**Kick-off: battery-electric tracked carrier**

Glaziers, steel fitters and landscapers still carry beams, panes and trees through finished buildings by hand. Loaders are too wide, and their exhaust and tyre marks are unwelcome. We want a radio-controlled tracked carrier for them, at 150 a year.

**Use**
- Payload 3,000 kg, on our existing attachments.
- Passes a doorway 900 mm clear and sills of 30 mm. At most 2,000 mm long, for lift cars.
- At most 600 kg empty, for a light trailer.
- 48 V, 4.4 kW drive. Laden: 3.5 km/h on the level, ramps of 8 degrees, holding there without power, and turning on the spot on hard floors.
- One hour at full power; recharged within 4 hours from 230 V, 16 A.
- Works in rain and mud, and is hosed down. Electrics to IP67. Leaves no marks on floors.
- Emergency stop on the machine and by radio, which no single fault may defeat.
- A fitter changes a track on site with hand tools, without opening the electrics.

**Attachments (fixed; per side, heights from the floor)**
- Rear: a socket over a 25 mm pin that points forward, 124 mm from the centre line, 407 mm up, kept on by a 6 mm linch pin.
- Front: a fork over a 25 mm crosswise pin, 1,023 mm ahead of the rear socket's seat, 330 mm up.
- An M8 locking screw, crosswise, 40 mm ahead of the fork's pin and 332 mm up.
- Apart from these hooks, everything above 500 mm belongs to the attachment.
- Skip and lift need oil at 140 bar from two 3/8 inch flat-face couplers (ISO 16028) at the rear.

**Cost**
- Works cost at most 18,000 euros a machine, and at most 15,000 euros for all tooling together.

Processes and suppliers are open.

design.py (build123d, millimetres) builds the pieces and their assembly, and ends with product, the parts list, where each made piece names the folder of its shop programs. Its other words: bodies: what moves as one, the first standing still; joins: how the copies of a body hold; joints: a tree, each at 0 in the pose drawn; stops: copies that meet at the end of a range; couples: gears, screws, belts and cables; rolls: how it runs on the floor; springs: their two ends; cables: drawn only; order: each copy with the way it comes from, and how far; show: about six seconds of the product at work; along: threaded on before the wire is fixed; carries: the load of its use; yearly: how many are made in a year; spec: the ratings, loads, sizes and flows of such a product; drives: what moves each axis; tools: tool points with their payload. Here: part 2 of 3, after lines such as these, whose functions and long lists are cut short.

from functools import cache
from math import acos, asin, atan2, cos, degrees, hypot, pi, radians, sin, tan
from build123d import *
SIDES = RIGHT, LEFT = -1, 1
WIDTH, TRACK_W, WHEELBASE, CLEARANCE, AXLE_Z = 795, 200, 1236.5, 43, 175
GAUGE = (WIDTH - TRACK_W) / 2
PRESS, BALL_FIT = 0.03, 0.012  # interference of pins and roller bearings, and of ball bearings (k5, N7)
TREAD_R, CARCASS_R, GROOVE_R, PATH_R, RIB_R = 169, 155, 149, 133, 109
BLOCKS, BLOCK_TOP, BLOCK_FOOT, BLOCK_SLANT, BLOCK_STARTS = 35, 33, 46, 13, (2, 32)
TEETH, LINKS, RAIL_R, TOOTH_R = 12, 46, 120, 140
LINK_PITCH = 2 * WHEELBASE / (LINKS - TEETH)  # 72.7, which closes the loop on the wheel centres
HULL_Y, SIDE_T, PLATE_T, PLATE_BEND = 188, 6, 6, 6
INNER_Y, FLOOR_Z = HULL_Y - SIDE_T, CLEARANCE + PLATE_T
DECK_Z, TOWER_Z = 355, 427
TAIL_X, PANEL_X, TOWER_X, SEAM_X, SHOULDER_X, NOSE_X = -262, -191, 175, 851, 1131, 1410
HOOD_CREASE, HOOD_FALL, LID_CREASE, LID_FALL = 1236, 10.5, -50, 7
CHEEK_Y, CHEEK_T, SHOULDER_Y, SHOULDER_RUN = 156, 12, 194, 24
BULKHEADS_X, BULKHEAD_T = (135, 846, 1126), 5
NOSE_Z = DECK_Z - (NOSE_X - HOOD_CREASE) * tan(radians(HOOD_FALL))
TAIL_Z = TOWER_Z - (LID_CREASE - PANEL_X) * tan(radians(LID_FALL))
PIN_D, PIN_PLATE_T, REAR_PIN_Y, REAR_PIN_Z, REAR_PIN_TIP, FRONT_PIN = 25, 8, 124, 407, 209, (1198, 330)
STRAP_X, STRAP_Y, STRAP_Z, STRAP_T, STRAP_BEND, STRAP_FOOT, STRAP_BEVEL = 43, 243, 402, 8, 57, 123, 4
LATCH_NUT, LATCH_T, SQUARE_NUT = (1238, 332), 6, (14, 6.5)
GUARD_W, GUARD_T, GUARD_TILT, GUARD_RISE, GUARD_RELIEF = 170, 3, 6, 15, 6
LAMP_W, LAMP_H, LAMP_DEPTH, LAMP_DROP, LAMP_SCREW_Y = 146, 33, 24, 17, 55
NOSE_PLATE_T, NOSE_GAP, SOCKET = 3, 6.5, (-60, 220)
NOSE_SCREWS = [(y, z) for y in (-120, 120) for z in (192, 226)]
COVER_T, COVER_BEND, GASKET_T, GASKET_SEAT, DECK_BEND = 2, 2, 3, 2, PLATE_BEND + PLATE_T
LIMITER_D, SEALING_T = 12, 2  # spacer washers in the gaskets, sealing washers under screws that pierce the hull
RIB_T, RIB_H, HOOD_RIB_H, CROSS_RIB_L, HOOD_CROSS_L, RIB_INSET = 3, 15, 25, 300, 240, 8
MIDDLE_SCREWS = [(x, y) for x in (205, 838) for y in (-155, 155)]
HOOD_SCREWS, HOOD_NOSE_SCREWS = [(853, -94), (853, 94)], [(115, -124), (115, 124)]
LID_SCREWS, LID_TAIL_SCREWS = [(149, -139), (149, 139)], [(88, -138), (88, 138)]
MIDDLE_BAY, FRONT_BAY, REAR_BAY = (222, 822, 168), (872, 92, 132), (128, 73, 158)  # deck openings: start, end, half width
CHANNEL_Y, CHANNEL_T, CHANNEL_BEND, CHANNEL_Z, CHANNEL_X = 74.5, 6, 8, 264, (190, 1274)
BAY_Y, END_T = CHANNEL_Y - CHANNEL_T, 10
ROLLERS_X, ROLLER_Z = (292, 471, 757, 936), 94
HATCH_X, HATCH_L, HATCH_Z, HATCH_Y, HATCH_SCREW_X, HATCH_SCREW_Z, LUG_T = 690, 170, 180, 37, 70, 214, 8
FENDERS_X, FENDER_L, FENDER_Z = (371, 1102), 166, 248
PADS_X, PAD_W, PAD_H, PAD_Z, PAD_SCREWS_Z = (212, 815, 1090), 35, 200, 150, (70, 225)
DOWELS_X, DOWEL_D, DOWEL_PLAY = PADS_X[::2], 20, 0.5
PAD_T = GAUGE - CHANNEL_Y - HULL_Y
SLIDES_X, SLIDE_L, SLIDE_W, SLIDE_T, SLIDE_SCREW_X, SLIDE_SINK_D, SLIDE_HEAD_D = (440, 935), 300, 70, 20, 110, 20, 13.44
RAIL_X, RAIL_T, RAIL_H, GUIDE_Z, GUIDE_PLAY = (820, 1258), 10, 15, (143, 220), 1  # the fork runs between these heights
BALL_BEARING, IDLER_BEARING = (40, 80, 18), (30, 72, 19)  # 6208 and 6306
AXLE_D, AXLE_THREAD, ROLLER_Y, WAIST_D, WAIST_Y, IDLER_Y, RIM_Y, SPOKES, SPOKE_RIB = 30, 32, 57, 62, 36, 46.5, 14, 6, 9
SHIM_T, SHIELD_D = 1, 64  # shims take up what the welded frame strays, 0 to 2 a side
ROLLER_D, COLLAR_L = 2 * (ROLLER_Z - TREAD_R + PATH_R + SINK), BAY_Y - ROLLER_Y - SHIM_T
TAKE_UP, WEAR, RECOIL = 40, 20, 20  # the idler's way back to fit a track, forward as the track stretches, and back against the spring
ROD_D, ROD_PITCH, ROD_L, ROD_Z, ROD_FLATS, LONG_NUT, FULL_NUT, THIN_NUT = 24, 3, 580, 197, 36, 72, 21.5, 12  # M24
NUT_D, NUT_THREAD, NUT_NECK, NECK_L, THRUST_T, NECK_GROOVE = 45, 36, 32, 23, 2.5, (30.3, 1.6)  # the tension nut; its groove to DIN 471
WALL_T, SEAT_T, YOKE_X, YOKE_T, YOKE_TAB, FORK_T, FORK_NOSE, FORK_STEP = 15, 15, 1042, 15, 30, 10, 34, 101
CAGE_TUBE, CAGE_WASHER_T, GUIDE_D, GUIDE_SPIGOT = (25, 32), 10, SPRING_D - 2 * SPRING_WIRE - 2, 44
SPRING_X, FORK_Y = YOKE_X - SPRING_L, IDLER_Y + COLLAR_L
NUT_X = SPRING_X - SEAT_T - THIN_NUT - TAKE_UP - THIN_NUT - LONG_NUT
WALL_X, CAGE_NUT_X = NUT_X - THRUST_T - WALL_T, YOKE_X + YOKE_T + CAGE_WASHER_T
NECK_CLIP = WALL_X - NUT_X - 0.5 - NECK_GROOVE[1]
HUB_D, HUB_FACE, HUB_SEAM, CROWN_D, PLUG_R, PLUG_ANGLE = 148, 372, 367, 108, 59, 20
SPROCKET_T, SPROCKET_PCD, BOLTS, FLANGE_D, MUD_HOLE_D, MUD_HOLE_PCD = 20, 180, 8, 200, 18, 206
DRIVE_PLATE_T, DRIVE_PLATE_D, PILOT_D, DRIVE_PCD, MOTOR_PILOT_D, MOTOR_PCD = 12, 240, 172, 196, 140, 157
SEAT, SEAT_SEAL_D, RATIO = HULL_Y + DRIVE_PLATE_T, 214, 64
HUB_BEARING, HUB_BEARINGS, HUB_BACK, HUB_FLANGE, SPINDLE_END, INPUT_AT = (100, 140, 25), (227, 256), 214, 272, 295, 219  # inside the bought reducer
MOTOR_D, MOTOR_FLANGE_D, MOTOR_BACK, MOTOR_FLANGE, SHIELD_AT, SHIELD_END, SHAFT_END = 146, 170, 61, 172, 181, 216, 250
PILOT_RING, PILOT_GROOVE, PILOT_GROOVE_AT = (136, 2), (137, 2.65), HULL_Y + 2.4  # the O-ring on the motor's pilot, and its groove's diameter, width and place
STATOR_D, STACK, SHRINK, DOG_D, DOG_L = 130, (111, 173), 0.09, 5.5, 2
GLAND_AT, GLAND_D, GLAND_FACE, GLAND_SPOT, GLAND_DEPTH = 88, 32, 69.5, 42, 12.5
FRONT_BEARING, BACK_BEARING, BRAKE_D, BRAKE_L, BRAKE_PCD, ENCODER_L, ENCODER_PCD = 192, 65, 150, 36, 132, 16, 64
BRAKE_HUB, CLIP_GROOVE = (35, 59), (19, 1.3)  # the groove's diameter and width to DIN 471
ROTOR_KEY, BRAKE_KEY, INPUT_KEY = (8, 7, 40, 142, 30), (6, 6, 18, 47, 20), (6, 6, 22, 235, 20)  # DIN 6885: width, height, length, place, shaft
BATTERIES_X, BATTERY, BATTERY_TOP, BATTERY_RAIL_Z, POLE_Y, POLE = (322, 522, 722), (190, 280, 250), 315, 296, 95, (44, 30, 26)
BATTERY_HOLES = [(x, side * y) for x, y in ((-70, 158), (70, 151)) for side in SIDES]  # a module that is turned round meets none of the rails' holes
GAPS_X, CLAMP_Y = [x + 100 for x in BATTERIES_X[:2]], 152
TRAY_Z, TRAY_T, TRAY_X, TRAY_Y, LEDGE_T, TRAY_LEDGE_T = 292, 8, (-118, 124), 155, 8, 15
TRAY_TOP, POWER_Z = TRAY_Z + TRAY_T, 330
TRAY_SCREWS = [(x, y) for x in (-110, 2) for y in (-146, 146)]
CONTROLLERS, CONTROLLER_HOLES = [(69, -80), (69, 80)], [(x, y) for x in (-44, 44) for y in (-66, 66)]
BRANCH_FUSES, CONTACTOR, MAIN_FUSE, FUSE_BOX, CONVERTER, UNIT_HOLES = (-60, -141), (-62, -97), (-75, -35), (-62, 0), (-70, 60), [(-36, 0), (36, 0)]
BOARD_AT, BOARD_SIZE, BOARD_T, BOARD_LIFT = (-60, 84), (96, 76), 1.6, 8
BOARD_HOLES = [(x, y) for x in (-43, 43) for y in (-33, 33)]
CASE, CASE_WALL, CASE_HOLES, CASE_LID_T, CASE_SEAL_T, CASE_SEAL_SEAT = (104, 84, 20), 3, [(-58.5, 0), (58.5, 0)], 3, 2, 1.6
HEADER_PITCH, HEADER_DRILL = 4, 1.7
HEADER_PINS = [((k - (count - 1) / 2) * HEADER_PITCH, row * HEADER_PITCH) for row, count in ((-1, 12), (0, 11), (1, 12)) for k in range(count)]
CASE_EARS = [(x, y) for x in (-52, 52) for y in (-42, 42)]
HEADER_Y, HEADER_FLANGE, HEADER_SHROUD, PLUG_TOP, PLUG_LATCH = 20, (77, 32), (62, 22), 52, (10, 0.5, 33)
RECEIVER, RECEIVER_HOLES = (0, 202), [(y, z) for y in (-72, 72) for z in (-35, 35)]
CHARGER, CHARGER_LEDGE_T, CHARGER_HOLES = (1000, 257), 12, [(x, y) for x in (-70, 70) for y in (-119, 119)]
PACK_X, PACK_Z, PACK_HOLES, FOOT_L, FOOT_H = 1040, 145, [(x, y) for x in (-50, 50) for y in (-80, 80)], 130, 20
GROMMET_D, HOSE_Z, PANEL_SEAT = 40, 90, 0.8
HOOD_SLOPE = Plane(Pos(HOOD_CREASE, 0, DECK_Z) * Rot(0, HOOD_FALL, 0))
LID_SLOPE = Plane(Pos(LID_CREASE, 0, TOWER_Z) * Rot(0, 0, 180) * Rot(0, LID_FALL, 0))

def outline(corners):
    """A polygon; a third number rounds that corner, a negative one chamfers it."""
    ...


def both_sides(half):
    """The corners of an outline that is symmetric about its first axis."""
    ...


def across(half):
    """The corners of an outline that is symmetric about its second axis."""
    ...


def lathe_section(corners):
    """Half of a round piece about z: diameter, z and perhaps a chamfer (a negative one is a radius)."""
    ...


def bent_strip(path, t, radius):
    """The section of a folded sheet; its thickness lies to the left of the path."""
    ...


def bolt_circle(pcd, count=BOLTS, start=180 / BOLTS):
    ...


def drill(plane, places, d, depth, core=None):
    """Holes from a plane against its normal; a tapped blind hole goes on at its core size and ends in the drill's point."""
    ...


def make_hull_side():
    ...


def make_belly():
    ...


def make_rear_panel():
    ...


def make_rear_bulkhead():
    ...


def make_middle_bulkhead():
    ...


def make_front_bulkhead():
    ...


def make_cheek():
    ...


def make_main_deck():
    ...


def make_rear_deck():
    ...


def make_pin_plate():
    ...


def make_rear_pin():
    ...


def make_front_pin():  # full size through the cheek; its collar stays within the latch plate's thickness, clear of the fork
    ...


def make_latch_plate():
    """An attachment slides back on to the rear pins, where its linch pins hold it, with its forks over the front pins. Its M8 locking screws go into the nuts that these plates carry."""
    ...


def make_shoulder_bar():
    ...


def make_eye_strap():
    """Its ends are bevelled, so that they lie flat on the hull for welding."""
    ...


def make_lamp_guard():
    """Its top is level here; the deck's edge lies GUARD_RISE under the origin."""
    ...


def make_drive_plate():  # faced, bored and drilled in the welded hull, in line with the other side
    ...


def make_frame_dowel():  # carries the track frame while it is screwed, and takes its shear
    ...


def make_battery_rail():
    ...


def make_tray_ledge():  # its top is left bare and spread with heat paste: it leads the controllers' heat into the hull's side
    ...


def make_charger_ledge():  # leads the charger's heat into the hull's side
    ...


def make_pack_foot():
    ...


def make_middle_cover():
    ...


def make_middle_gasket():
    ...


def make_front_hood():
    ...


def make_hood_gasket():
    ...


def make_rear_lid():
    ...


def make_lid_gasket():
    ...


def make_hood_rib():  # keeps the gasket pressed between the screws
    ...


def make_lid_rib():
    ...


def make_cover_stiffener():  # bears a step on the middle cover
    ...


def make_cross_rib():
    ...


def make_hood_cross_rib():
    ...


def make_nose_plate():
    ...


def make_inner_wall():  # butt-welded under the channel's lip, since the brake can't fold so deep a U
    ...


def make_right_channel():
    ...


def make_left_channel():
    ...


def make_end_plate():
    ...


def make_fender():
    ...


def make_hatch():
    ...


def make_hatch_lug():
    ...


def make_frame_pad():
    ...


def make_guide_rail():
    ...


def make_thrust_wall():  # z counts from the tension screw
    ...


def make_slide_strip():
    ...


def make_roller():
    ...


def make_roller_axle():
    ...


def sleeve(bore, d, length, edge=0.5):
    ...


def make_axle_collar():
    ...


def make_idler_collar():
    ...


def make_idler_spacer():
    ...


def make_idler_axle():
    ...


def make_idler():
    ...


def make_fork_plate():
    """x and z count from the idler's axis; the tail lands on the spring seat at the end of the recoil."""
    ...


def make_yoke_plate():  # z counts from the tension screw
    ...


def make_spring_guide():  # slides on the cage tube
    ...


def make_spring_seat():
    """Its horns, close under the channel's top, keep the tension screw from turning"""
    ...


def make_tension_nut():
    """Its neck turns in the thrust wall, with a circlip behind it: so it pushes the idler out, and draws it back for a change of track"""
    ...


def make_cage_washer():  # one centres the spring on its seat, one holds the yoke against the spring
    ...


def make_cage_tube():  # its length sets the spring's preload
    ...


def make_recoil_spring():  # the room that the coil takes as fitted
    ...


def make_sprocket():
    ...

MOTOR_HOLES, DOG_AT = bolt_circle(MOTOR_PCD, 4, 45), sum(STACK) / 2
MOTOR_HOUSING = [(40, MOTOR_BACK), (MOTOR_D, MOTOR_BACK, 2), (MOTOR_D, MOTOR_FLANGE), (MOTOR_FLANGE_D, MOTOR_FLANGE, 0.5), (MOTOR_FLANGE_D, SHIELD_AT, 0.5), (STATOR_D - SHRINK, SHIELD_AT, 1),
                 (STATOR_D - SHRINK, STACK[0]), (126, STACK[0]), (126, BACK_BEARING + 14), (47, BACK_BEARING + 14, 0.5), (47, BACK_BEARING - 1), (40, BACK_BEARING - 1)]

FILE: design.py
def make_motor_housing():
    """Warmed and shrunk on to the stator with retaining compound. The dog screw takes the torque at any temperature, and the end shield shuts the stator in"""
    with BuildPart() as housing:
        revolve(lathe_section(MOTOR_HOUSING), Axis.Z)
        drill(Plane.XY.offset(SHIELD_AT), MOTOR_HOLES, 6.6, SHIELD_AT - MOTOR_FLANGE)
        drill(Plane((0, 0, MOTOR_BACK), x_dir=(1, 0, 0), z_dir=(0, 0, -1)), bolt_circle(BRAKE_PCD, 3, 0), 6, 11, 5)
        drill(Plane.ZX.offset(MOTOR_D / 2), [(DOG_AT, 0)], 8, 10)
        drill(Plane.ZX.offset(MOTOR_D / 2), [(GLAND_AT, 0)], GLAND_SPOT, MOTOR_D / 2 - GLAND_FACE)
        for d, depth in ((GLAND_D, GLAND_DEPTH), (GLAND_D - 1.5, GLAND_DEPTH + 2.5)):
            drill(Plane.ZX.offset(GLAND_FACE), [(GLAND_AT, 0)], d, depth)
    return housing.part


END_SHIELD = [(126, STACK[1] + 0.2, 0.3), (STATOR_D - 0.14, STACK[1] + 0.2, 0.5), (STATOR_D - 0.14, SHIELD_AT), (MOTOR_FLANGE_D, SHIELD_AT, 0.5), (MOTOR_FLANGE_D, HULL_Y, 0.5), (MOTOR_PILOT_D - 0.05, HULL_Y),
              (MOTOR_PILOT_D - 0.05, HULL_Y + 7, 0.5), (68, HULL_Y + 7), (68, SHIELD_END, 1), (40, SHIELD_END, 0.5), (40, FRONT_BEARING + 15), (52 - BALL_FIT, FRONT_BEARING + 15), (52 - BALL_FIT, HULL_Y, 0.5), (126, HULL_Y)]


def make_end_shield():  # carries the front bearing, pilots the motor in the reducer, and shuts the reducer's oil in with its shaft seal and O-ring
    with BuildPart() as shield:
        revolve(lathe_section(END_SHIELD), Axis.Z)
        add(Pos(0, 0, PILOT_GROOVE_AT) * sleeve(PILOT_GROOVE[0], MOTOR_PILOT_D + 2, PILOT_GROOVE[1], 0), mode=Mode.SUBTRACT)
        drill(Plane.XY.offset(HULL_Y), MOTOR_HOLES, 6.6, HULL_Y - SHIELD_AT)
    return shield.part


BRAKE_BACK = MOTOR_BACK - BRAKE_L
MOTOR_SHAFT = [(0, BRAKE_BACK - 10), (10, BRAKE_BACK - 10, 0.5), (10, BRAKE_BACK + 6), (20 + BALL_FIT, BRAKE_BACK + 6, 0.5), (20 + BALL_FIT, BACK_BEARING + 14), (26, BACK_BEARING + 14, 0.3), (26, STACK[0] - 2),
               (30 + PRESS, STACK[0] - 2, 1), (30 + PRESS, STACK[1]), (33, STACK[1]), (33, FRONT_BEARING, 0.3), (25 + BALL_FIT, FRONT_BEARING), (25 + BALL_FIT, INPUT_AT, 1),
               (INPUT_KEY[4] - 0.03, INPUT_AT), (INPUT_KEY[4] - 0.03, SHAFT_END, 1), (0, SHAFT_END)]


def key_floor(key):
    return key[4] / 2 - key[1] / 2 - 0.5


def make_motor_shaft():
    with BuildPart() as shaft:
        revolve(lathe_section(MOTOR_SHAFT), Axis.Z)
        add(Pos(0, 0, BRAKE_HUB[0] - CLIP_GROOVE[1]) * sleeve(CLIP_GROOVE[0], 22, CLIP_GROOVE[1], 0), mode=Mode.SUBTRACT)
        for key in (ROTOR_KEY, BRAKE_KEY, INPUT_KEY):
            with BuildSketch(Plane.ZX.offset(key_floor(key))):
                with Locations((key[3], 0)):
                    SlotOverall(key[2], key[0])
            extrude(amount=key[1], mode=Mode.SUBTRACT)
    return shaft.part


def make_brake_spacer():  # between the brake's hub and the back bearing
    return sleeve(20.2, 27, BACK_BEARING - BRAKE_HUB[1] - 0.1, 0.3)


# ---------------------------------------------------------------- Electrics tray and vehicle board

def on_tray(centre, holes):
    return [(centre[0] + x, centre[1] + y) for x, y in holes]


CONTROLLER_SCREWS = [p for c in CONTROLLERS for p in on_tray(c, CONTROLLER_HOLES)]
UNIT_SCREWS = [*[p for c in (BRANCH_FUSES, CONTACTOR, MAIN_FUSE, FUSE_BOX) for p in on_tray(c, UNIT_HOLES)], *on_tray(BOARD_AT, [(y, x) for x, y in CASE_HOLES])]
CONVERTER_SCREWS, CASE_LID_Z = on_tray(CONVERTER, UNIT_HOLES), CASE[2] + CASE_SEAL_SEAT


def make_tray():  # spreads the controllers' heat
    with BuildPart() as tray:
        with BuildSketch():
            add(outline(both_sides([(TRAY_X[0], TRAY_Y, 8), (TRAY_X[1], TRAY_Y, 8)])))
            for places, d in ((TRAY_SCREWS, 6.6), (CONTROLLER_SCREWS + UNIT_SCREWS + CONVERTER_SCREWS, 5), ([(0, side * GLAND_AT) for side in SIDES], 26)):
                with Locations(*places):
                    Circle(d / 2, mode=Mode.SUBTRACT)
            with Locations(*[(0, side * 29) for side in SIDES]):
                SlotOverall(42, 18, rotation=90, mode=Mode.SUBTRACT)
        extrude(amount=TRAY_T)
    return tray.part


def make_case_lid():
    with BuildPart() as lid:
        with BuildSketch():
            RectangleRounded(CASE[0] + 10, CASE[1] + 10, 5)
            with Locations(*CASE_EARS):
                Circle(2.25, mode=Mode.SUBTRACT)
            with Locations((0, HEADER_Y)):
                RectangleRounded(HEADER_SHROUD[0] + 1, HEADER_SHROUD[1] + 1, 4.5, mode=Mode.SUBTRACT)
        extrude(amount=CASE_LID_T)
    return lid.part


def make_vehicle_board():
    with BuildPart() as board:
        with BuildSketch():
            RectangleRounded(*BOARD_SIZE, 3)
            with Locations(*BOARD_HOLES):
                Circle(1.6, mode=Mode.SUBTRACT)
            with Locations(*[(x, HEADER_Y + y) for x, y in HEADER_PINS]):
                Circle(HEADER_DRILL / 2, mode=Mode.SUBTRACT)
        extrude(amount=BOARD_T)
    return board.part


# ---------------------------------------------------------------- Bought parts, to their outside sizes

UP = Align.CENTER, Align.CENTER, Align.MIN


def track_legs():
    """The loop from the sprocket's top, forward: a straight length, then an angle turned about a wheel, whose centre lies that far out in the section. The rollers stand lower than sprocket and idler."""
    drop, roller = AXLE_Z - ROLLER_Z, TREAD_R - ROLLER_Z
    (front, dip), (rear, rise) = [((x ** 2 + drop ** 2 - roller ** 2) ** 0.5, degrees(atan2(drop, x) - asin(roller / hypot(x, drop)))) for x in (WHEELBASE - ROLLERS_X[-1], ROLLERS_X[0])]
    place = Location()
    for length, angle, pivot in ((WHEELBASE, 180 - dip, 0), (front, dip, roller), (ROLLERS_X[-1] - ROLLERS_X[0], rise, roller), (rear, 180 - rise, 0)):
        yield place, length, angle, pivot
        place = place * Pos(length, 0, pivot) * Rot(0, angle, 0) * Pos(0, 0, -pivot)


def track_length(radius):
    return sum(length + radians(angle) * (radius - pivot) for _, length, angle, pivot in track_legs())


def along_track(run, radius):
    """The section's place at that run round the loop: x along the belt, z out of it."""
    for place, length, angle, pivot in track_legs():
        arc = radians(angle) * (radius - pivot)
        if run <= length + arc:
            return place * Pos(min(run, length), 0, pivot) * Rot(0, angle * max(run - length, 0) / arc, 0) * Pos(0, 0, -pivot)
        run -= length + arc


def make_track():
    half, block_pitch = TRACK_W / 2, track_length(TREAD_R) / BLOCKS
    section = Plane.YZ * outline(across([(16, RAIL_R), (19, RIB_R), (27, RIB_R), (33, PATH_R), (half - 12, PATH_R), (half - 9, PATH_R + 2), (half, PATH_R + 2), (half, CARCASS_R - 2), (half - 4, TREAD_R), (27, TREAD_R), (13, GROOVE_R)]))
    flare = (BLOCK_FOOT - BLOCK_TOP) / 2 / (TREAD_R - CARCASS_R)
    gap = outline(across([((block_pitch - BLOCK_FOOT) / 2, CARCASS_R), ((block_pitch - BLOCK_FOOT) / 2 + 15 * flare, CARCASS_R + 15)]))
    pocket = Solid.extrude((Plane.XZ.offset(13) * outline(across([(19, RAIL_R - 6), (9, TOOTH_R + 1.5)]))).face(), (0, 26, 0))
    with BuildPart() as track:
        for place, length, angle, pivot in track_legs():
            extrude(place * section, amount=length, dir=Plane(place).x_dir)
            revolve(place * Pos(length, 0, 0) * section, Axis((place * Pos(length, 0, pivot)).position, (0, 1, 0)), angle)
        for side, start in zip(SIDES, BLOCK_STARTS):
            cut = Solid.extrude((Plane.XZ.offset(-side * (half + 1)) * gap).face(), (BLOCK_SLANT * 88 / 73, -side * 88, 0))
            add([along_track(start + k * block_pitch, TREAD_R) * cut for k in range(BLOCKS)], mode=Mode.SUBTRACT)
        add([along_track(k * LINK_PITCH, LINK_PITCH * TEETH / 2 / pi) * pocket for k in range(LINKS)], mode=Mode.SUBTRACT)
    return track.part


def socket_head(section, top, key, depth):
    with BuildPart() as screw:
        revolve(lathe_section(section), Axis.Z)
        with BuildSketch(Plane.XY.offset(top)):
            RegularPolygon(key / 2, 6, major_radius=False)
        extrude(amount=-depth, mode=Mode.SUBTRACT)
    return screw.part


@cache
def cap_screw(d, length):  # ISO 4762
    head, key = {3: (5.5, 2.5), 4: (7, 3), 5: (8.5, 4), 6: (10, 5), 8: (13, 6), 10: (16, 8), 12: (18, 10), 16: (24, 14), 20: (30, 17)}[d]
    return socket_head([(0, -length), (d, -length, min(0.6, 0.12 * d)), (d, 0), (head, 0), (head, d, 0.08 * d), (0, d)], d, key, 0.55 * d)


def make_hatch_screw():  # ISO 7380 M8x16
    return socket_head([(0, -16), (8, -16, 0.6), (8, 0), (14, 0), (14, 0.7), (12.7, 1.8), (9.8, 3.4), (6.2, 4.4), (0, 4.4)], 4.4, 5, 2.6)


def make_slide_screw():  # ISO 10642 M6x25
    return socket_head([(0, -25), (6, -25, 0.6), (6, 3 - SLIDE_HEAD_D / 2), (SLIDE_HEAD_D, 0), (0, 0)], 0, 4, 2.5)


def make_inner_roller_screw():  # ISO 4017 M20x35; a spanner reaches it between frame and hull, with the track off
    with BuildPart() as screw:
        with BuildSketch():
            RegularPolygon(15, 6, major_radius=False)
        extrude(amount=12.5)
        revolve(lathe_section([(0, -35), (20, -35, 0.6), (20, 0), (0, 0)]), Axis.Z)
    return screw.part


def set_screw(length):  # ISO 4026 M6
    return socket_head([(0, -length), (6, -length, 0.6), (6, 0), (0, 0)], 0, 3, 3.5)


def make_dog_screw():  # ISO 4028 M8x10
    return socket_head([(0, -10), (DOG_D, -10), (DOG_D, DOG_L - 10), (8, DOG_L - 10, 0.6), (8, 0), (0, 0)], 0, 4, 4)


def make_tension_screw():  # threaded rod
    with BuildPart() as rod:
        revolve(lathe_section([(0, -ROD_L), (ROD_D, -ROD_L, 0.6), (ROD_D, 0), (0, 0)]), Axis.Z)
    return rod.part


def make_roller_shim():  # slotted, so that it goes in from below with the screw in place
    with BuildPart() as shim:
        with BuildSketch():
            RectangleRounded(50, 50, 8)
            with Locations((0, 15)):
                SlotCenterToCenter(30, 21, rotation=90, mode=Mode.SUBTRACT)
        extrude(amount=SHIM_T)
    return shim.part


def make_earth_stud():  # M6 x 14 on a flange
    with BuildPart() as stud:
        revolve(lathe_section([(0, 0), (14, 0), (14, 2), (6, 2), (6, 16, 0.6), (0, 16)]), Axis.Z)
    return stud.part


def make_reducer_spindle():
    """The reducer's fixed part. Its lip lies over the hub's back as a labyrinth, outside the face seal. The planetary stages are not drawn"""
    flange = HUB_BACK - 2
    with BuildPart() as spindle:
        revolve(lathe_section([(MOTOR_PILOT_D, HULL_Y, 1), (PILOT_D - 0.08, HULL_Y, 1), (PILOT_D - 0.08, SEAT), (SEAT_SEAL_D, SEAT), (SEAT_SEAL_D, SEAT + 1.5), (220, SEAT + 1.5, 0.3), (220, flange, 1),
                               (174, flange), (174, flange + 12, 1), (162, flange + 12), (162, flange), (115, flange), (115, HUB_BEARINGS[0], 0.8), (HUB_BEARING[0], HUB_BEARINGS[0]),
                               (HUB_BEARING[0], SPINDLE_END, 1.5), (33, SPINDLE_END), (33, INPUT_AT - 1), (70, INPUT_AT - 1), (70, HULL_Y + 8), (MOTOR_PILOT_D, HULL_Y + 8)]), Axis.Z)
        drill(Plane.XY.offset(flange), bolt_circle(DRIVE_PCD), 12, flange - SEAT)
        drill(Plane((0, 0, HULL_Y), x_dir=(1, 0, 0), z_dir=(0, 0, -1)), MOTOR_HOLES, 6, 17, 5)
    return spindle.part


SPROCKET_SEAT, OIL_PLUGS = GAUGE - SPROCKET_T / 2, bolt_circle(2 * PLUG_R, 2, PLUG_ANGLE)


def make_reducer_hub():
    cup, rib = HUB_BEARING[1], HUB_BEARINGS[0] + HUB_BEARING[2]
    with BuildPart() as hub:
        revolve(lathe_section([(cup, HUB_BACK, 1), (160, HUB_BACK, 1), (160, HUB_FLANGE), (FLANGE_D, HUB_FLANGE, 1), (FLANGE_D, SPROCKET_SEAT, 0.5), (HUB_D, SPROCKET_SEAT), (HUB_D, HUB_SEAM, 0.5), (34, HUB_SEAM),
                               (34, SPINDLE_END + 2), (104, SPINDLE_END + 2), (104, SPINDLE_END - 12), (cup, SPINDLE_END - 12), (cup, HUB_BEARINGS[1]), (131, HUB_BEARINGS[1]), (131, rib), (cup, rib)]), Axis.Z)
        drill(Plane.XY.offset(SPROCKET_SEAT), bolt_circle(SPROCKET_PCD), 10, SPROCKET_SEAT - HUB_FLANGE)
    return hub.part


def make_reducer_cover():
    with BuildPart() as cover:
        revolve(lathe_section([(60, HUB_SEAM), (HUB_D, HUB_SEAM, 0.5), (HUB_D, HUB_FACE, -3), (60, HUB_FACE)]), Axis.Z)
        drill(Plane.XY.offset(HUB_FACE), OIL_PLUGS, 8, HUB_FACE - HUB_SEAM)
    return cover.part


def make_release_cap():  # taken off and turned over, it uncouples the sun from motor and brake, for towing
    with BuildPart() as cap:
        revolve(lathe_section([(0, HUB_SEAM), (60, HUB_SEAM), (60, HUB_FACE), (CROWN_D, HUB_FACE), (CROWN_D, HUB_FACE + 3, 0.5), (0, HUB_FACE + 3)]), Axis.Z)
        drill(Plane.XY.offset(HUB_FACE + 3), OIL_PLUGS, 14, 3)
    return cap.part


def make_oil_plug():
    return socket_head([(0, HUB_SEAM - HUB_FACE), (8, HUB_SEAM - HUB_FACE, 0.6), (8, 0), (12, 0), (12, 4, 0.4), (0, 4)], 4, 4, 4)


def make_reducer_input():  # the sun shaft, between the motor shaft's shoulder and the release cap
    with BuildPart() as shaft:
        add(keyed_ring(INPUT_KEY, 32, INPUT_AT, SHAFT_END + 2))
        with Locations((0, 0, SHAFT_END + 2)):
            Cylinder(16, HUB_SEAM - SHAFT_END - 2.2, align=UP)
    return shaft.part


@cache
def washer(bore, d, t):
    return sleeve(bore, d, t, 0)


@cache
def nut(d, flats, height, corners=6, cap=0):
    with BuildPart() as body:
        with BuildSketch():
            RegularPolygon(flats / 2, corners, major_radius=False, rotation=180 / corners * (corners == 4))
        extrude(amount=height)
        if cap:
            Cylinder(flats * 0.47, height + cap, align=UP)
        Cylinder(d / 2, height + cap, align=UP, mode=Mode.SUBTRACT)
    return body.part


def bearing_rings(bore, d, width, split=0.32, raceway=0):
    """The inner ring, and the outer ring with the rolling parts and seals; raceway is how deep the balls lie in the inner ring."""
    parting = bore + split * (d - bore)
    with BuildPart() as outer:
        revolve(lathe_section([(parting + 0.2, 0.3), (d - (parting - bore), 0.3), (d - (parting - bore), 0), (d, 0, 0.3), (d, width, 0.3), (d - (parting - bore), width),
                               (d - (parting - bore), width - 0.3), (parting + 0.2, width - 0.3)]), Axis.Z)
        if raceway:
            with Locations((0, 0, width / 2)):
                Torus(parting / 2 + 3 - raceway, 3)
    with BuildPart() as inner:
        add(sleeve(bore, parting, width, 0.3))
        if raceway:
            with Locations((0, 0, width / 2)):
                Torus(parting / 2 + 3 - raceway, 3.08, mode=Mode.SUBTRACT)
    return inner.part, outer.part


def lip_seal(shaft, d, width):  # DIN 3760; the lip is drawn as moulded, smaller than the shaft
    with BuildPart() as seal:
        revolve(lathe_section([(shaft + 2, 0), (d, 0), (d, width), (d - 4, width), (d - 4, 2), (shaft + 5, 2), (shaft + 5, width - 1), (shaft + 2, width - 1), (shaft - 0.6, width - 2.5)]), Axis.Z)
    return seal.part


def o_ring(bore, cord):
    with BuildPart() as ring:
        Torus((bore + cord) / 2, cord / 2)
    return ring.part


def circlip(groove, t):  # DIN 471
    r = groove / 2
    with BuildPart() as clip:
        with BuildSketch():
            with Locations((0, -0.5)):
                Circle(r + 1.75 * t)
            with Locations((0, r + 1.25 * t)):
                RectangleRounded(10, 4 * t, 1.5)
            Circle(r, mode=Mode.SUBTRACT)
            Rectangle(2, 2 * r, align=(Align.CENTER, Align.MIN), mode=Mode.SUBTRACT)
            with Locations((-3, r + 1.6 * t), (3, r + 1.6 * t)):
                Circle(1, mode=Mode.SUBTRACT)
        extrude(amount=t)
    return clip.part


def make_wave_washer():
    with BuildPart() as spring:
        with BuildSketch(Plane.XZ):
            with BuildLine():
                for z in (0, 0.4):
                    ThreePointArc((-23.5, z), (0, z + 0.9), (23.5, z))
                for x in (-23.5, 23.5):
                    Line((x, 0), (x, 0.4))
            make_face()
        extrude(amount=24, both=True)
        add(washer(40, 46.5, 2), mode=Mode.INTERSECT)
    return spring.part


def parallel_key(key):
    with BuildPart() as bar:
        with BuildSketch(Plane.ZX.offset(key_floor(key))):
            with Locations((key[3], 0)):
                SlotOverall(key[2], key[0])
        extrude(amount=key[1])
    return bar.part


def keyed_ring(key, d, z0, z1):
    with BuildPart() as ring:
        with BuildSketch(Plane.XY.offset(z0)):
            Circle(d / 2)
            Circle(key[4] / 2, mode=Mode.SUBTRACT)
            Rectangle(key[0] + 0.04, key_floor(key) + key[1] + 0.3, align=(Align.CENTER, Align.MIN), mode=Mode.SUBTRACT)
        extrude(amount=z1 - z0)
    return ring.part


def make_stator():
    z0, z1 = STACK
    with BuildPart() as stator:
        revolve(lathe_section([(88, z0 - 14, -5), (124, z0 - 14, -5), (124, z0), (STATOR_D, z0), (STATOR_D, z1), (124, z1), (124, z1 + 13, -5), (88, z1 + 13, -5), (88, z1), (85, z1), (85, z0), (88, z0)]), Axis.Z)
        with Locations((0, STATOR_D / 2, DOG_AT)):
            Box(DOG_D + 0.1, 2 * DOG_L + 0.6, z1 - z0, mode=Mode.SUBTRACT)  # keyway
        with Locations((0, 53, GLAND_AT + 2)):
            Box(22, 10, 20)  # where its leads leave
    return stator.part


def make_brake():
    with BuildPart() as brake:
        revolve(lathe_section([(36, BRAKE_BACK), (BRAKE_D, BRAKE_BACK, 1.5), (BRAKE_D, MOTOR_BACK - 12), (118, MOTOR_BACK - 12), (118, MOTOR_BACK - 4), (BRAKE_D, MOTOR_BACK - 4), (BRAKE_D, MOTOR_BACK), (36, MOTOR_BACK)]), Axis.Z)
        with Locations(*[(x, y, MOTOR_BACK - 8) for x, y in bolt_circle(BRAKE_PCD, 3, 0)]):
            Cylinder(5.5, 8)
        drill(Plane.XY.offset(MOTOR_BACK), bolt_circle(BRAKE_PCD, 3, 0), 6.6, BRAKE_L)
        drill(Plane((0, 0, BRAKE_BACK), x_dir=(1, 0, 0), z_dir=(0, 0, -1)), bolt_circle(ENCODER_PCD, 2, 0), 4, 10)
    return brake.part


def make_encoder():
    with BuildPart() as encoder:
        with BuildSketch(Plane.XY.offset(BRAKE_BACK)):
            SlotCenterToCenter(ENCODER_PCD - 10, 22)
        extrude(amount=-3)
        with BuildSketch(Plane.XY.offset(BRAKE_BACK)):
            Circle(25)
        extrude(amount=-ENCODER_L)
        drill(Plane.XY.offset(BRAKE_BACK), [(0, 0)], 23, 12)
        drill(Plane.XY.offset(BRAKE_BACK), bolt_circle(ENCODER_PCD, 2, 0), 4.5, 3)
    return encoder.part


def gland(d, length, flats, height, cable):
    with BuildPart() as body:
        revolve(lathe_section([(cable, -length), (d, -length, 0.6), (d, 0), (flats - 2, 0), (flats - 2, height, -2), (cable, height)]), Axis.Z)
        add(nut(flats - 2, flats, 4))
        add(Pos(0, 0, height - 12) * nut(flats - 2, flats, 8))
    return body.part


def make_vent_plug():  # M12 x 1.5
    with BuildPart() as vent:
        revolve(lathe_section([(6, -10), (12, -10, 0.6), (12, 0), (14, 0), (14, 7, 1), (0, 7), (0, 3), (6, 3)]), Axis.Z)
        add(nut(14, 16, 4))
    return vent.part


def make_grommet():
    with BuildPart() as grommet:
        revolve(lathe_section([(34, -2), (GROMMET_D + 5, -2), (GROMMET_D + 5, 0), (GROMMET_D, 0), (GROMMET_D, BULKHEAD_T), (GROMMET_D + 5, BULKHEAD_T), (GROMMET_D + 5, BULKHEAD_T + 2), (34, BULKHEAD_T + 2)]), Axis.Z)
    return grommet.part


def flanged_case(foot, case, holes, hole_d, posts=(), blocks=()):
    """A case on a foot plate. posts: x, y, diameter, top; blocks: x, y, z of the underside, and three sizes."""
    with BuildPart() as unit:
        with BuildSketch():
            RectangleRounded(*foot[:2], 4)
            with Locations(*holes):
                Circle(hole_d / 2, mode=Mode.SUBTRACT)
        extrude(amount=foot[2])
        with BuildSketch():
            RectangleRounded(*case[:2], 5)
        extrude(amount=case[2])
        chamfer(unit.faces().sort_by(Axis.Z)[-1].edges(), 1.5)
        for x, y, d, top in posts:
            with Locations((x, y)):
                Cylinder(d / 2, top, align=UP)
        for x, y, z, *size in blocks:
            with Locations((x, y, z)):
                Box(*size, align=UP)
    return unit.part


def make_controller():
    return flanged_case((104, 146, 6), (100, 116, 48), CONTROLLER_HOLES, 5.5, [(14, 0, 12, 66), (36, 0, 12, 66)], [(-14, 0, 46, 20, 112, 34)])


def make_contactor():
    return flanged_case((84, 30, 6), (56, 56, 60), UNIT_HOLES, 5.5, blocks=[(12, 34, 24, 16, 16, 14), (12, -18, 58, 16, 18, 16)])  # the covers of its terminals


def make_main_fuse():
    return flanged_case((84, 28, 6), (60, 26, 38), UNIT_HOLES, 5.5)


def make_branch_fuses():
    return flanged_case((84, 26, 6), (60, 26, 30), UNIT_HOLES, 5.5)


def make_fuse_box():
    return flanged_case((84, 34, 6), (60, 34, 34), UNIT_HOLES, 5.5)


def case_rim(inset):
    with BuildSketch() as rim:
        RectangleRounded(CASE[0] - 2 * inset, CASE[1] - 2 * inset, 7 - inset)
    return rim.sketch


def make_board_case():
    """Its lid lands on the corner posts, which set the seal's squeeze."""
    with BuildPart() as case:
        extrude(case_rim(0), amount=CASE[2])
        with BuildSketch():
            RectangleRounded(2 * CASE_HOLES[1][0] + 11, 24, 4)
            with Locations(*CASE_HOLES):
                Circle(2.75, mode=Mode.SUBTRACT)
        extrude(amount=6)
        with Locations(*CASE_EARS):
            Cylinder(4.5, CASE_LID_Z, align=UP)
        extrude(Plane.XY.offset(CASE[2]) * case_rim(-0.2), amount=CASE_SEAL_SEAT, mode=Mode.SUBTRACT)
        extrude(Plane.XY.offset(CASE_WALL) * case_rim(CASE_WALL), amount=CASE[2], mode=Mode.SUBTRACT)
        with Locations(*BOARD_HOLES):
            Cylinder(3.5, BOARD_LIFT, align=UP)
        drill(Plane.XY.offset(BOARD_LIFT), BOARD_HOLES, 3, 6)
        drill(Plane.XY.offset(CASE_LID_Z), CASE_EARS, 4, 10)
    return case.part


def make_case_seal():
    with BuildPart() as seal:
        with BuildSketch():
            add(case_rim(0))
            add(case_rim(CASE_WALL), mode=Mode.SUBTRACT)
        extrude(amount=CASE_SEAL_T)
    return seal.part


def make_board_header():
    """z counts from the tray."""
    with BuildPart() as header:
        for size, z0, z1 in ((HEADER_SHROUD, BOARD_LIFT + BOARD_T, CASE[2] + 16), (HEADER_FLANGE, CASE[2] - 4, CASE[2])):
            with BuildSketch(Plane.XY.offset(z0)):
                RectangleRounded(*size, 4)
            extrude(amount=z1 - z0)
        with BuildSketch(Plane.XY.offset(CASE[2] + 16)):
            RectangleRounded(HEADER_SHROUD[0] - 4, HEADER_SHROUD[1] - 4, 2)
        extrude(amount=-12, mode=Mode.SUBTRACT)
        with Locations((0, 0, PLUG_LATCH[2])):
            Box(PLUG_LATCH[0] + 0.4, HEADER_SHROUD[1], 3, align=(Align.CENTER, Align.CENTER, Align.MAX), mode=Mode.SUBTRACT)  # windows for the plug's barbs
        with Locations(*[(x, y, BOARD_LIFT - 1.5) for x, y in HEADER_PINS]):
            Cylinder(0.65, BOARD_T + 1.5, align=UP)  # solder tails
    return header.part


def make_header_seal():
    with BuildPart() as seal:
        with BuildSketch():
            RectangleRounded(HEADER_FLANGE[0] - 2, HEADER_FLANGE[1] - 1, 5)
            RectangleRounded(*HEADER_SHROUD, 4, mode=Mode.SUBTRACT)
        extrude(amount=CASE_SEAL_T)
    return seal.part


def make_harness_plug():
    with BuildPart() as plug:
        for inset, z0, z1 in ((2, CASE[2] + 4, CASE[2] + 16), (0, CASE[2] + 16, PLUG_TOP)):
            with BuildSketch(Plane.XY.offset(z0)):
                RectangleRounded(HEADER_SHROUD[0] - 2 * inset, HEADER_SHROUD[1] - 2 * inset, 4 - inset)
            extrude(amount=z1 - z0)
        width, barb, top = PLUG_LATCH
        nose = HEADER_SHROUD[1] / 2 - 2
        extrude(Plane.YZ * outline(across([(nose, top - 2.5), (nose + barb, top - 0.5), (nose + barb, top)])), amount=width / 2, both=True)
    return plug.part


def make_cable_clamp():  # hangs under a battery rail
    with BuildPart() as clamp:
        with BuildSketch(Plane.YZ):
            add(outline(across([(14, -34, 8), (14, 0)])))
            add(outline(across([(11.5, -31.5, 4), (11.5, -10, 4)])), mode=Mode.SUBTRACT)
        extrude(amount=4, both=True)
        drill(Plane.XY, [(0, 0)], 5, 10)
    return clamp.part


def make_converter():
    return flanged_case((84, 46, 6), (60, 46, 30), UNIT_HOLES, 5.5, blocks=[(0, y, 28, 36, 2, 6) for y in range(-16, 17, 8)])


def make_receiver():
    return flanged_case((160, 90, 6), (130, 86, 44), RECEIVER_HOLES, 5.5, blocks=[(0, 46, 10, 60, 10, 24)])


def make_charger():
    return flanged_case((170, 254, 4), (170, 216, 62), CHARGER_HOLES, 6.6, blocks=[(0, y, 60, 150, 3, 16) for y in range(-90, 91, 15)])


def make_battery():
    """z counts from the rails that its ears lie on. Each pole has two sockets, fore and aft, in an insulating block; the plus block's rib keys them."""
    length, width, height = BATTERY
    top = BATTERY_TOP - BATTERY_RAIL_Z
    with BuildPart() as module:
        with BuildSketch(Plane.XY.offset(top)):
            RectangleRounded(length, width, 8)
        extrude(amount=-height)
        with BuildSketch():
            RectangleRounded(length - 16, 2 * MIDDLE_BAY[2] - 4, 5)
            with Locations(*BATTERY_HOLES):
                Circle(4.5, mode=Mode.SUBTRACT)
        extrude(amount=4)
        with Locations(*[(0, side * POLE_Y, top) for side in SIDES]):
            Box(*POLE, align=UP)
        with Locations((0, -POLE_Y - POLE[1] / 2, top)):
            Box(POLE[0], 8, 10, align=UP)
        for mouth in (POLE[0] / 2, 5 - POLE[0] / 2):
            drill(Plane.YZ.offset(mouth), [(side * POLE_Y, POWER_Z - BATTERY_RAIL_Z - 1) for side in SIDES], 20, 5)
        with Locations((0, 0, top)):
            Box(30, 24, 18, align=UP)  # data socket
        for side in SIDES:
            extrude(Plane.XZ.offset(side * 50) * bent_strip([(55, top), (55, top + 28), (-55, top + 28), (-55, top)], 6, 6), amount=8, both=True)  # handles
    return module.part


def make_power_pack():
    """Tank, valve block and pump motor in line; z counts from its foot."""
    axis = PACK_Z - FLOOR_Z - FOOT_H
    with BuildPart() as pack:
        with BuildSketch():
            RectangleRounded(126, 184, 6)
            with Locations(*PACK_HOLES):
                Circle(4.5, mode=Mode.SUBTRACT)
        extrude(amount=5)
        Box(60, 116, axis + 58, align=UP)
        round_parts = lathe_section([(0, -160), (126, -160, -14), (126, -30), (114, -30), (114, 190, -8), (0, 190)])
        revolve(Pos(0, 0, axis) * Rot(0, 90, 0) * round_parts, Axis((0, 0, axis), (1, 0, 0)))
        with Locations((135, 0, axis + 50)):
            Box(50, 50, 40, align=UP)  # start relay and fuse
        with Locations((-110, 0, axis + 58)):
            Cylinder(17, 24, align=UP)  # filler cap
        with Locations((0, 0, axis + 58)):
            Box(46, 60, 40, align=UP)  # 4/3 valve
        with Locations((0, 0, axis + 79)):
            Cylinder(17, 150, rotation=(90, 0, 0))  # its two coils
        with Locations((0, 0, axis)):
            Cylinder(11, 140, rotation=(90, 0, 0))  # ports
    return pack.part


def make_lamp():
    """z points out of the wall; its screws lie 8 above its lower edge."""
    with BuildPart() as lamp:
        with Locations((0, LAMP_H / 2 - 8)):
            Box(LAMP_W + 4, LAMP_H, LAMP_DEPTH - 2, align=UP)
        drill(Plane(Plane.XY.origin, x_dir=(1, 0, 0), z_dir=(0, 0, -1)), [(-LAMP_SCREW_Y, 0), (LAMP_SCREW_Y, 0)], 5, 10)
    return lamp.part


def make_lamp_lens():
    with BuildPart() as lens:
        with BuildSketch(Plane.XY.offset(LAMP_DEPTH - 2)):
            with Locations((0, LAMP_H / 2 - 8)):
                RectangleRounded(LAMP_W, LAMP_H - 1, 2)
        extrude(amount=2)
        with Locations((0, LAMP_H / 2 - 8, LAMP_DEPTH)):
            with GridLocations(14, 1, 9, 1):
                Cone(6.8, 6, 1, align=UP)
                Cone(3, 4.5, 1, align=UP, mode=Mode.SUBTRACT)
    return lens.part


def panel_unit(thread, behind, front, grip=None, studs=0):
    """A unit that goes through a panel from outside and takes a nut behind it, with a gasket under its flange; z points out of the panel."""
    with BuildPart() as unit:
        revolve(lathe_section([(0, -behind), (thread - 2, -behind, 1), (thread - 2, -16), (thread, -16), (thread, PANEL_SEAT), (front[0][0], PANEL_SEAT), *front, (0, front[-1][1])]), Axis.Z)
        if grip:
            with Locations((0, 0, front[-1][1])):
                Box(*grip, align=UP)
        if studs:
            with Locations((-15, 0, -behind - studs), (15, 0, -behind - studs)):
                Cylinder(5, studs, align=UP)
    return unit.part


# ---------------------------------------------------------------- Places

X, Y, Z = Vector(1, 0, 0), Vector(0, 1, 0), Vector(0, 0, 1)


def facing(point, way):
    """z along way; y up, where that can be."""
    return Location(Plane(point, z_dir=way, x_dir=X if abs(way.Z) > 0.5 else Z.cross(way)))


def on_drive(side, out=0.0, place=(0, 0)):
    return facing((0, 0, AXLE_Z), Y * side) * Pos(*place, out)


def on_frame(side, x=0.0, y=0.0, z=0.0):
    """y counts outward from the middle of that side's track."""
    return Pos(x, side * (GAUGE + y), z)


def on_axle(side, x, z, way=1, out=0.0):
    return facing((x, side * GAUGE, z), Y * side * way) * Pos(0, 0, out)


def on_slide(side, x, way=1):
    return facing((x, side * GAUGE, ROD_Z), X * way)


def on_panel(place, inside=False):
    return facing((PANEL_X + PLATE_T, *place), X) if inside else facing((PANEL_X, *place), -X)


def both_hands(y, z, x=0.0):
    """A piece drawn for the left, and turned over about x for the right."""
    return [Pos(x, side * y, z) * Rot(90 - 90 * side, 0, 0) for side in SIDES]


FLIP = Rot(180, 0, 0)
ROLLER_ENDS = [(side, x, way) for side in SIDES for x in ROLLERS_X for way in (1, -1)]
COVER_SCREWS = [*[Pos(x, y, DECK_Z) for x, y in MIDDLE_SCREWS + HOOD_SCREWS], *[HOOD_SLOPE.location * Pos(*p) for p in HOOD_NOSE_SCREWS],
                *[Pos(x, y, TOWER_Z) for x, y in LID_SCREWS], *[LID_SLOPE.location * Pos(*p) for p in LID_TAIL_SCREWS]]
LAMPS = [facing((NOSE_X, 0, NOSE_Z - LAMP_DROP), X), facing((PANEL_X, 0, TAIL_Z - LAMP_DROP), -X)]
GUARDS = [place * Rot(0, GUARD_TILT, 0) * Pos(0, 0, GUARD_RISE) for place in (Pos(NOSE_X, 0, NOSE_Z), Pos(PANEL_X, 0, TAIL_Z) * Rot(0, 0, 180))]
FRAME_SCREWS = [facing((x, side * INNER_Y, z), -Y * side) for side in SIDES for x in PADS_X for z in PAD_SCREWS_Z]
HATCH_SCREWS = [facing((HATCH_X + dx, side * (GAUGE + CHANNEL_Y), HATCH_SCREW_Z), Y * side) for side in SIDES for dx in (-HATCH_SCREW_X, HATCH_SCREW_X)]
RECEIVER_AT = facing((BULKHEADS_X[0] + BULKHEAD_T, *RECEIVER), X)
CASE_AT = Pos(*BOARD_AT, TRAY_TOP) * Rot(0, 0, -90)
CLAMPS = [Pos(x, side * CLAMP_Y, BATTERY_RAIL_Z) for side in SIDES for x in GAPS_X]
NOSE_HOLES = [facing((NOSE_X - PLATE_T, *p), -X) for p in NOSE_SCREWS]
LAMP_HOLES = [lamp * Pos(side * LAMP_SCREW_Y, 0, -PLATE_T) * FLIP for lamp in LAMPS for side in SIDES]

if __name__ == "__main__":
    def copies(piece, places):
        return [place * piece for place in places]

    def drives(piece, out=0.0, turn=Rot()):
        return copies(piece, [on_drive(side, out) * turn for side in SIDES])

    def ring_of(piece, out, places, turn=Rot()):
        return copies(piece, [on_drive(side, out, p) * turn for side in SIDES for p in places])

    def slides(piece, x, way=1):
        return copies(piece, [on_slide(side, x, way) for side in SIDES])

    ball_inner, ball_outer = bearing_rings(*BALL_BEARING)
    idler_inner, idler_outer = bearing_rings(*IDLER_BEARING)
    ball_places = [on_axle(side, x, ROLLER_Z, way, ROLLER_Y - BALL_BEARING[2]) for side, x, way in ROLLER_ENDS]
    idler_places = [on_axle(side, WHEELBASE, AXLE_Z, way, IDLER_Y - IDLER_BEARING[2]) for side in SIDES for way in (1, -1)]
    hub_cone, hub_cup = bearing_rings(*HUB_BEARING, 0.4)

    front_inner, front_outer = bearing_rings(25, 52, 15)
    back_inner, back_outer = bearing_rings(20, 47, 14, raceway=1.5)
    cover_top = GASKET_SEAT + COVER_T

    assembly = Compound(children=[
        Location() * make_belly(),  # Belly-1
        *copies(make_hull_side(), [Pos(0, side * (HULL_Y - SIDE_T / 2), 0) for side in SIDES]),  # Hull side
        Pos(PANEL_X, 0, 0) * make_rear_panel(),  # Rear panel-1
        Pos(BULKHEADS_X[0], 0, 0) * make_rear_bulkhead(),  # Rear bulkhead-1
        Pos(BULKHEADS_X[1], 0, 0) * make_middle_bulkhead(),  # Middle bulkhead-1
        Pos(BULKHEADS_X[2], 0, 0) * make_front_bulkhead(),  # Front bulkhead-1
        *copies(make_cheek(), [Pos(0, side * (CHEEK_Y - CHEEK_T / 2), 0) for side in SIDES]),  # Cheek
        Location() * make_main_deck(),  # Main deck-1
        Location() * make_rear_deck(),  # Rear deck-1
        Pos(TOWER_X - PIN_PLATE_T, 0, 0) * make_pin_plate(),  # Pin plate-1
        *copies(make_rear_pin(), [facing((BULKHEADS_X[0] + BULKHEAD_T, side * REAR_PIN_Y, REAR_PIN_Z), X) * Rot(0, 0, 90) for side in SIDES]),  # Rear pin
        *copies(make_front_pin(), [facing((FRONT_PIN[0], side * CHEEK_Y, FRONT_PIN[1]), Y * side) for side in SIDES]),  # Front pin
        *copies(make_latch_plate(), [Pos(LATCH_NUT[0], side * (CHEEK_Y + LATCH_T / 2), LATCH_NUT[1]) for side in SIDES]),  # Latch plate
        *copies(nut(8, *SQUARE_NUT, 4), [facing((LATCH_NUT[0], side * CHEEK_Y, LATCH_NUT[1]), Y * side) for side in SIDES]),  # Square nut
        *copies(make_shoulder_bar(), both_hands(HULL_Y, DECK_Z - PLATE_T - 18)),  # Shoulder bar
        *copies(make_eye_strap(), [Pos(STRAP_X, side * HULL_Y, STRAP_Z) * Rot(0, 0, 90 - 90 * side) for side in SIDES]),  # Eye strap
        *copies(make_lamp_guard(), GUARDS),  # Lamp guard
        *drives(make_drive_plate(), HULL_Y),  # Drive plate
        *copies(make_battery_rail(), both_hands(INNER_Y, BATTERY_RAIL_Z - LEDGE_T / 2)),  # Battery rail
        *copies(make_tray_ledge(), both_hands(INNER_Y, TRAY_Z - TRAY_LEDGE_T / 2)),  # Tray ledge
        *copies(make_charger_ledge(), both_hands(INNER_Y, CHARGER[1] - CHARGER_LEDGE_T / 2)),  # Charger ledge
        *copies(make_pack_foot(), [Pos(PACK_X, y, FLOOR_Z) for x, y in PACK_HOLES if x > 0]),  # Pack foot
        *copies(make_frame_dowel(), [facing((x, side * INNER_Y, PAD_Z), Y * side) for side in SIDES for x in DOWELS_X]),  # Frame dowel
        *copies(washer(8.2, 16, SEALING_T), NOSE_HOLES),  # Sealing washer

        Pos(0, 0, DECK_Z + GASKET_SEAT) * make_middle_cover(),  # Middle cover-1
        Pos(0, 0, DECK_Z) * make_middle_gasket(),  # Middle gasket-1
        Location() * make_front_hood(),  # Front hood-1
        Location() * make_hood_gasket(),  # Hood gasket-1
        Location() * make_rear_lid(),  # Rear lid-1
        Location() * make_lid_gasket(),  # Lid gasket-1
        *copies(make_hood_rib(), [Pos(HOOD_CREASE, side * (HOOD_CROSS_L + RIB_T) / 2, DECK_Z) for side in SIDES]),  # Hood rib
        *copies(make_lid_rib(), [Pos(LID_CREASE, side * (CROSS_RIB_L + RIB_T) / 2, TOWER_Z) * Rot(0, 0, 180) for side in SIDES]),  # Lid rib
        *copies(make_cross_rib(), [place * Pos(0, 0, GASKET_SEAT) for place in (Pos(MIDDLE_BAY[0] + RIB_INSET, 0, DECK_Z), Pos(MIDDLE_BAY[1] - RIB_INSET, 0, DECK_Z),
                                   Pos(REAR_BAY[0] - RIB_INSET, 0, TOWER_Z), LID_SLOPE.location * Pos(REAR_BAY[1] - RIB_INSET, 0))]),  # Cross rib
        *copies(make_hood_cross_rib(), [place * Pos(0, 0, GASKET_SEAT) for place in (Pos(FRONT_BAY[0] + RIB_INSET, 0, DECK_Z), HOOD_SLOPE.location * Pos(FRONT_BAY[1] - RIB_INSET, 0))]),  # Hood cross rib
        *copies(make_cover_stiffener(), [Pos(x, 0, DECK_Z + GASKET_SEAT) for x in GAPS_X]),  # Cover stiffener
        *copies(washer(6.4, LIMITER_D, GASKET_SEAT), COVER_SCREWS),  # Gasket limiter
        *copies(washer(6.4, 18, 1.6), [place * Pos(0, 0, cover_top) for place in COVER_SCREWS]),  # Cover washer
        *copies(cap_screw(6, 12), [place * Pos(0, 0, cover_top + 1.6) for place in COVER_SCREWS]),  # Cover screw
        Pos(NOSE_X + NOSE_GAP, 0, 0) * make_nose_plate(),  # Nose plate-1
        *copies(nut(8, 14, NOSE_GAP), [facing((NOSE_X, *p), X) for p in NOSE_SCREWS]),  # Weld nut
        *copies(cap_screw(8, 14), [place * Pos(0, 0, SEALING_T) for place in NOSE_HOLES]),  # Nose screw, thread lock
        *copies(make_lamp(), LAMPS),  # Lamp
        *copies(make_lamp_lens(), LAMPS),  # Lamp lens
        *copies(washer(5.2, 12, SEALING_T), LAMP_HOLES),  # Lamp sealing washer
        *copies(cap_screw(5, 16), [place * Pos(0, 0, SEALING_T) for place in LAMP_HOLES]),  # Lamp screw
        *copies(gland(12, 5, 14, 19, 4), [lamp * Pos(0, 0, -PLATE_T) * FLIP for lamp in LAMPS]),  # Lamp gland

        on_frame(RIGHT) * make_right_channel(),  # Right channel-1
        on_frame(LEFT) * make_left_channel(),  # Left channel-1
        *copies(make_inner_wall(), [on_frame(side, y=CHANNEL_T / 2 - CHANNEL_Y) for side in SIDES]),  # Inner wall
        *copies(make_end_plate(), [on_frame(side, CHANNEL_X[0]) for side in SIDES]),  # End plate
        *copies(make_fender(), [on_frame(side, x, CHANNEL_Y - CHANNEL_T / 2, FENDER_Z) for side in SIDES for x in FENDERS_X]),  # Fender
        *copies(make_hatch(), [on_frame(side, HATCH_X) * Rot(0, 0, 90 - 90 * side) for side in SIDES]),  # Hatch
        *copies(make_hatch_lug(), [on_frame(side, HATCH_X + way * HATCH_SCREW_X, BAY_Y - LUG_T / 2, HATCH_SCREW_Z) * Rot(0, 0, 90 - 90 * way) for side in SIDES for way in (-1, 1)]),  # Hatch lug
        *copies(washer(8.4, 16, 1.6), HATCH_SCREWS),  # Hatch washer
        *copies(make_hatch_screw(), [place * Pos(0, 0, 1.6) for place in HATCH_SCREWS]),  # Hatch screw
        *copies(make_frame_pad(), [Pos(x, side * (HULL_Y + PAD_T / 2), PAD_Z) for side in SIDES for x in PADS_X]),  # Frame pad
        *copies(washer(17, 30, 3), FRAME_SCREWS),  # Frame washer
        *copies(cap_screw(16, 35), [place * Pos(0, 0, 3) for place in FRAME_SCREWS]),  # Frame screw, thread lock
        *copies(make_guide_rail(), [on_frame(side, sum(RAIL_X) / 2, way * (BAY_Y - RAIL_T / 2), z) for side in SIDES for way in (1, -1) for z in (GUIDE_Z[1] + RAIL_H / 2, GUIDE_Z[0] - RAIL_H / 2)]),  # Guide rail
        *copies(make_thrust_wall(), [on_frame(side, WALL_X, 0, ROD_Z) for side in SIDES]),  # Thrust wall
        *copies(make_slide_strip(), [on_frame(side, x, 0, CHANNEL_Z) for side in SIDES for x in SLIDES_X]),  # Slide strip
        *copies(make_slide_screw(), [on_frame(side, x + dx, 0, CHANNEL_Z + SLIDE_T - (SLIDE_SINK_D - SLIDE_HEAD_D) / 2) for side in SIDES for x in SLIDES_X for dx in (-SLIDE_SCREW_X, SLIDE_SCREW_X)]),  # Slide screw, thread lock

        *copies(make_roller(), [on_axle(side, x, ROLLER_Z) for side in SIDES for x in ROLLERS_X]),  # Roller
        *copies(make_roller_axle(), [on_axle(side, x, ROLLER_Z) for side in SIDES for x in ROLLERS_X]),  # Roller axle
        *copies(ball_inner, ball_places),  # Wheel bearing inner
        *copies(ball_outer, ball_places),  # Wheel bearing outer
        *copies(idler_inner, idler_places),  # Idler bearing inner
        *copies(idler_outer, idler_places),  # Idler bearing outer
        *copies(make_axle_collar(), [place * Pos(0, 0, BALL_BEARING[2]) for place in ball_places]),  # Axle collar
        *copies(make_idler_collar(), [place * Pos(0, 0, IDLER_BEARING[2]) for place in idler_places]),  # Idler collar
        *copies(make_roller_shim(), [on_axle(side, x, ROLLER_Z, way, ROLLER_Y + COLLAR_L) for side, x, way in ROLLER_ENDS]),  # Roller shim
        *copies(washer(21, 37, 3), [on_axle(side, x, ROLLER_Z, way, CHANNEL_Y) for side, x, way in ROLLER_ENDS]),  # Roller washer
        *copies(cap_screw(20, 35), [on_axle(side, x, ROLLER_Z, way, CHANNEL_Y + 3) for side, x, way in ROLLER_ENDS[::2]]),  # Roller screw, thread lock
        *copies(make_inner_roller_screw(), [on_axle(side, x, ROLLER_Z, way, CHANNEL_Y + 3) for side, x, way in ROLLER_ENDS[1::2]]),  # Inner roller screw, thread lock
        *copies(make_idler(), [on_axle(side, WHEELBASE, AXLE_Z) for side in SIDES]),  # Idler
        *copies(make_idler_axle(), [on_axle(side, WHEELBASE, AXLE_Z) for side in SIDES]),  # Idler axle
        *copies(make_idler_spacer(), [on_axle(side, WHEELBASE, AXLE_Z, 1, IDLER_BEARING[2] - IDLER_Y) for side in SIDES]),  # Idler spacer
        *copies(make_fork_plate(), [on_frame(side, WHEELBASE, way * (FORK_Y + FORK_T / 2), AXLE_Z) for side in SIDES for way in (1, -1)]),  # Fork plate
        *copies(set_screw(16), [facing((WHEELBASE + AXLE_D / 2 + 16, side * (GAUGE + way * (FORK_Y + FORK_T / 2)), AXLE_Z), X) for side in SIDES for way in (1, -1)]),  # Axle set screw
        *copies(make_yoke_plate(), [on_frame(side, YOKE_X, 0, ROD_Z) for side in SIDES]),  # Yoke plate
        *slides(make_spring_guide(), YOKE_X, -1),  # Spring guide
        *slides(make_recoil_spring(), SPRING_X),  # Recoil spring
        *copies(make_spring_seat(), [on_frame(side, SPRING_X - SEAT_T, 0, ROD_Z) for side in SIDES]),  # Spring seat
        *copies(make_cage_washer(), [on_slide(side, x) for side in SIDES for x in (SPRING_X, YOKE_X + YOKE_T)]),  # Cage washer
        *slides(make_cage_tube(), SPRING_X + CAGE_WASHER_T),  # Cage tube
        *slides(nut(ROD_D, ROD_FLATS, FULL_NUT), CAGE_NUT_X),  # Cage nut, thread lock
        *slides(nut(ROD_D, ROD_FLATS, THIN_NUT), SPRING_X - SEAT_T, -1),  # Seat nut
        *slides(make_tension_screw(), CAGE_NUT_X + FULL_NUT + 3.5),  # Tension screw
        *slides(make_tension_nut(), NUT_X),  # Tension nut
        *slides(washer(NUT_NECK + 0.1, NUT_D, THRUST_T), WALL_X + WALL_T),  # Tension washer
        *slides(circlip(NECK_GROOVE[0], 1.5), NUT_X + NECK_CLIP),  # Tension circlip
        *slides(nut(ROD_D, ROD_FLATS, THIN_NUT), NUT_X + LONG_NUT),  # Lock nut
        *copies(nut(ROD_D, ROD_FLATS, THIN_NUT), [on_slide(side, NUT_X - NECK_L - WEAR - n * THIN_NUT, -1) for side in SIDES for n in (0, 1)]),  # Stop nut
        *copies(make_track(), [on_frame(side, z=AXLE_Z) for side in SIDES]),  # Track

        *drives(make_reducer_spindle()),  # Reducer spindle
        *drives(make_reducer_hub()),  # Reducer hub
        *drives(make_reducer_input()),  # Reducer input
        *drives(make_reducer_cover()),  # Reducer cover
        *drives(make_release_cap()),  # Release cap
        *ring_of(make_oil_plug(), HUB_FACE, OIL_PLUGS),  # Oil plug
        *copies(hub_cone, [on_drive(side, out) for side in SIDES for out in HUB_BEARINGS]),  # Hub bearing cone
        *copies(hub_cup, [on_drive(side, out) for side in SIDES for out in HUB_BEARINGS]),  # Hub bearing cup
        *drives(sleeve(115, 137, 7), HUB_BACK - 2),  # Fixed seal ring
        *drives(sleeve(118, HUB_BEARING[1], 7), HUB_BACK + 5),  # Turning seal ring
        *drives(o_ring(SEAT_SEAL_D, 2), SEAT + 0.75),  # Flange O-ring
        *ring_of(cap_screw(12, 30), INNER_Y, bolt_circle(DRIVE_PCD), FLIP),  # Drive screw, thread lock
        *drives(make_sprocket(), GAUGE),  # Sprocket
        *ring_of(washer(10.5, 20, 2), GAUGE + SPROCKET_T / 2, bolt_circle(SPROCKET_PCD)),  # Sprocket washer
        *ring_of(cap_screw(10, 35), GAUGE + SPROCKET_T / 2 + 2, bolt_circle(SPROCKET_PCD)),  # Sprocket screw
        *drives(make_end_shield()),  # End shield
        *drives(o_ring(*PILOT_RING), PILOT_GROOVE_AT + PILOT_GROOVE[1] / 2),  # Pilot O-ring
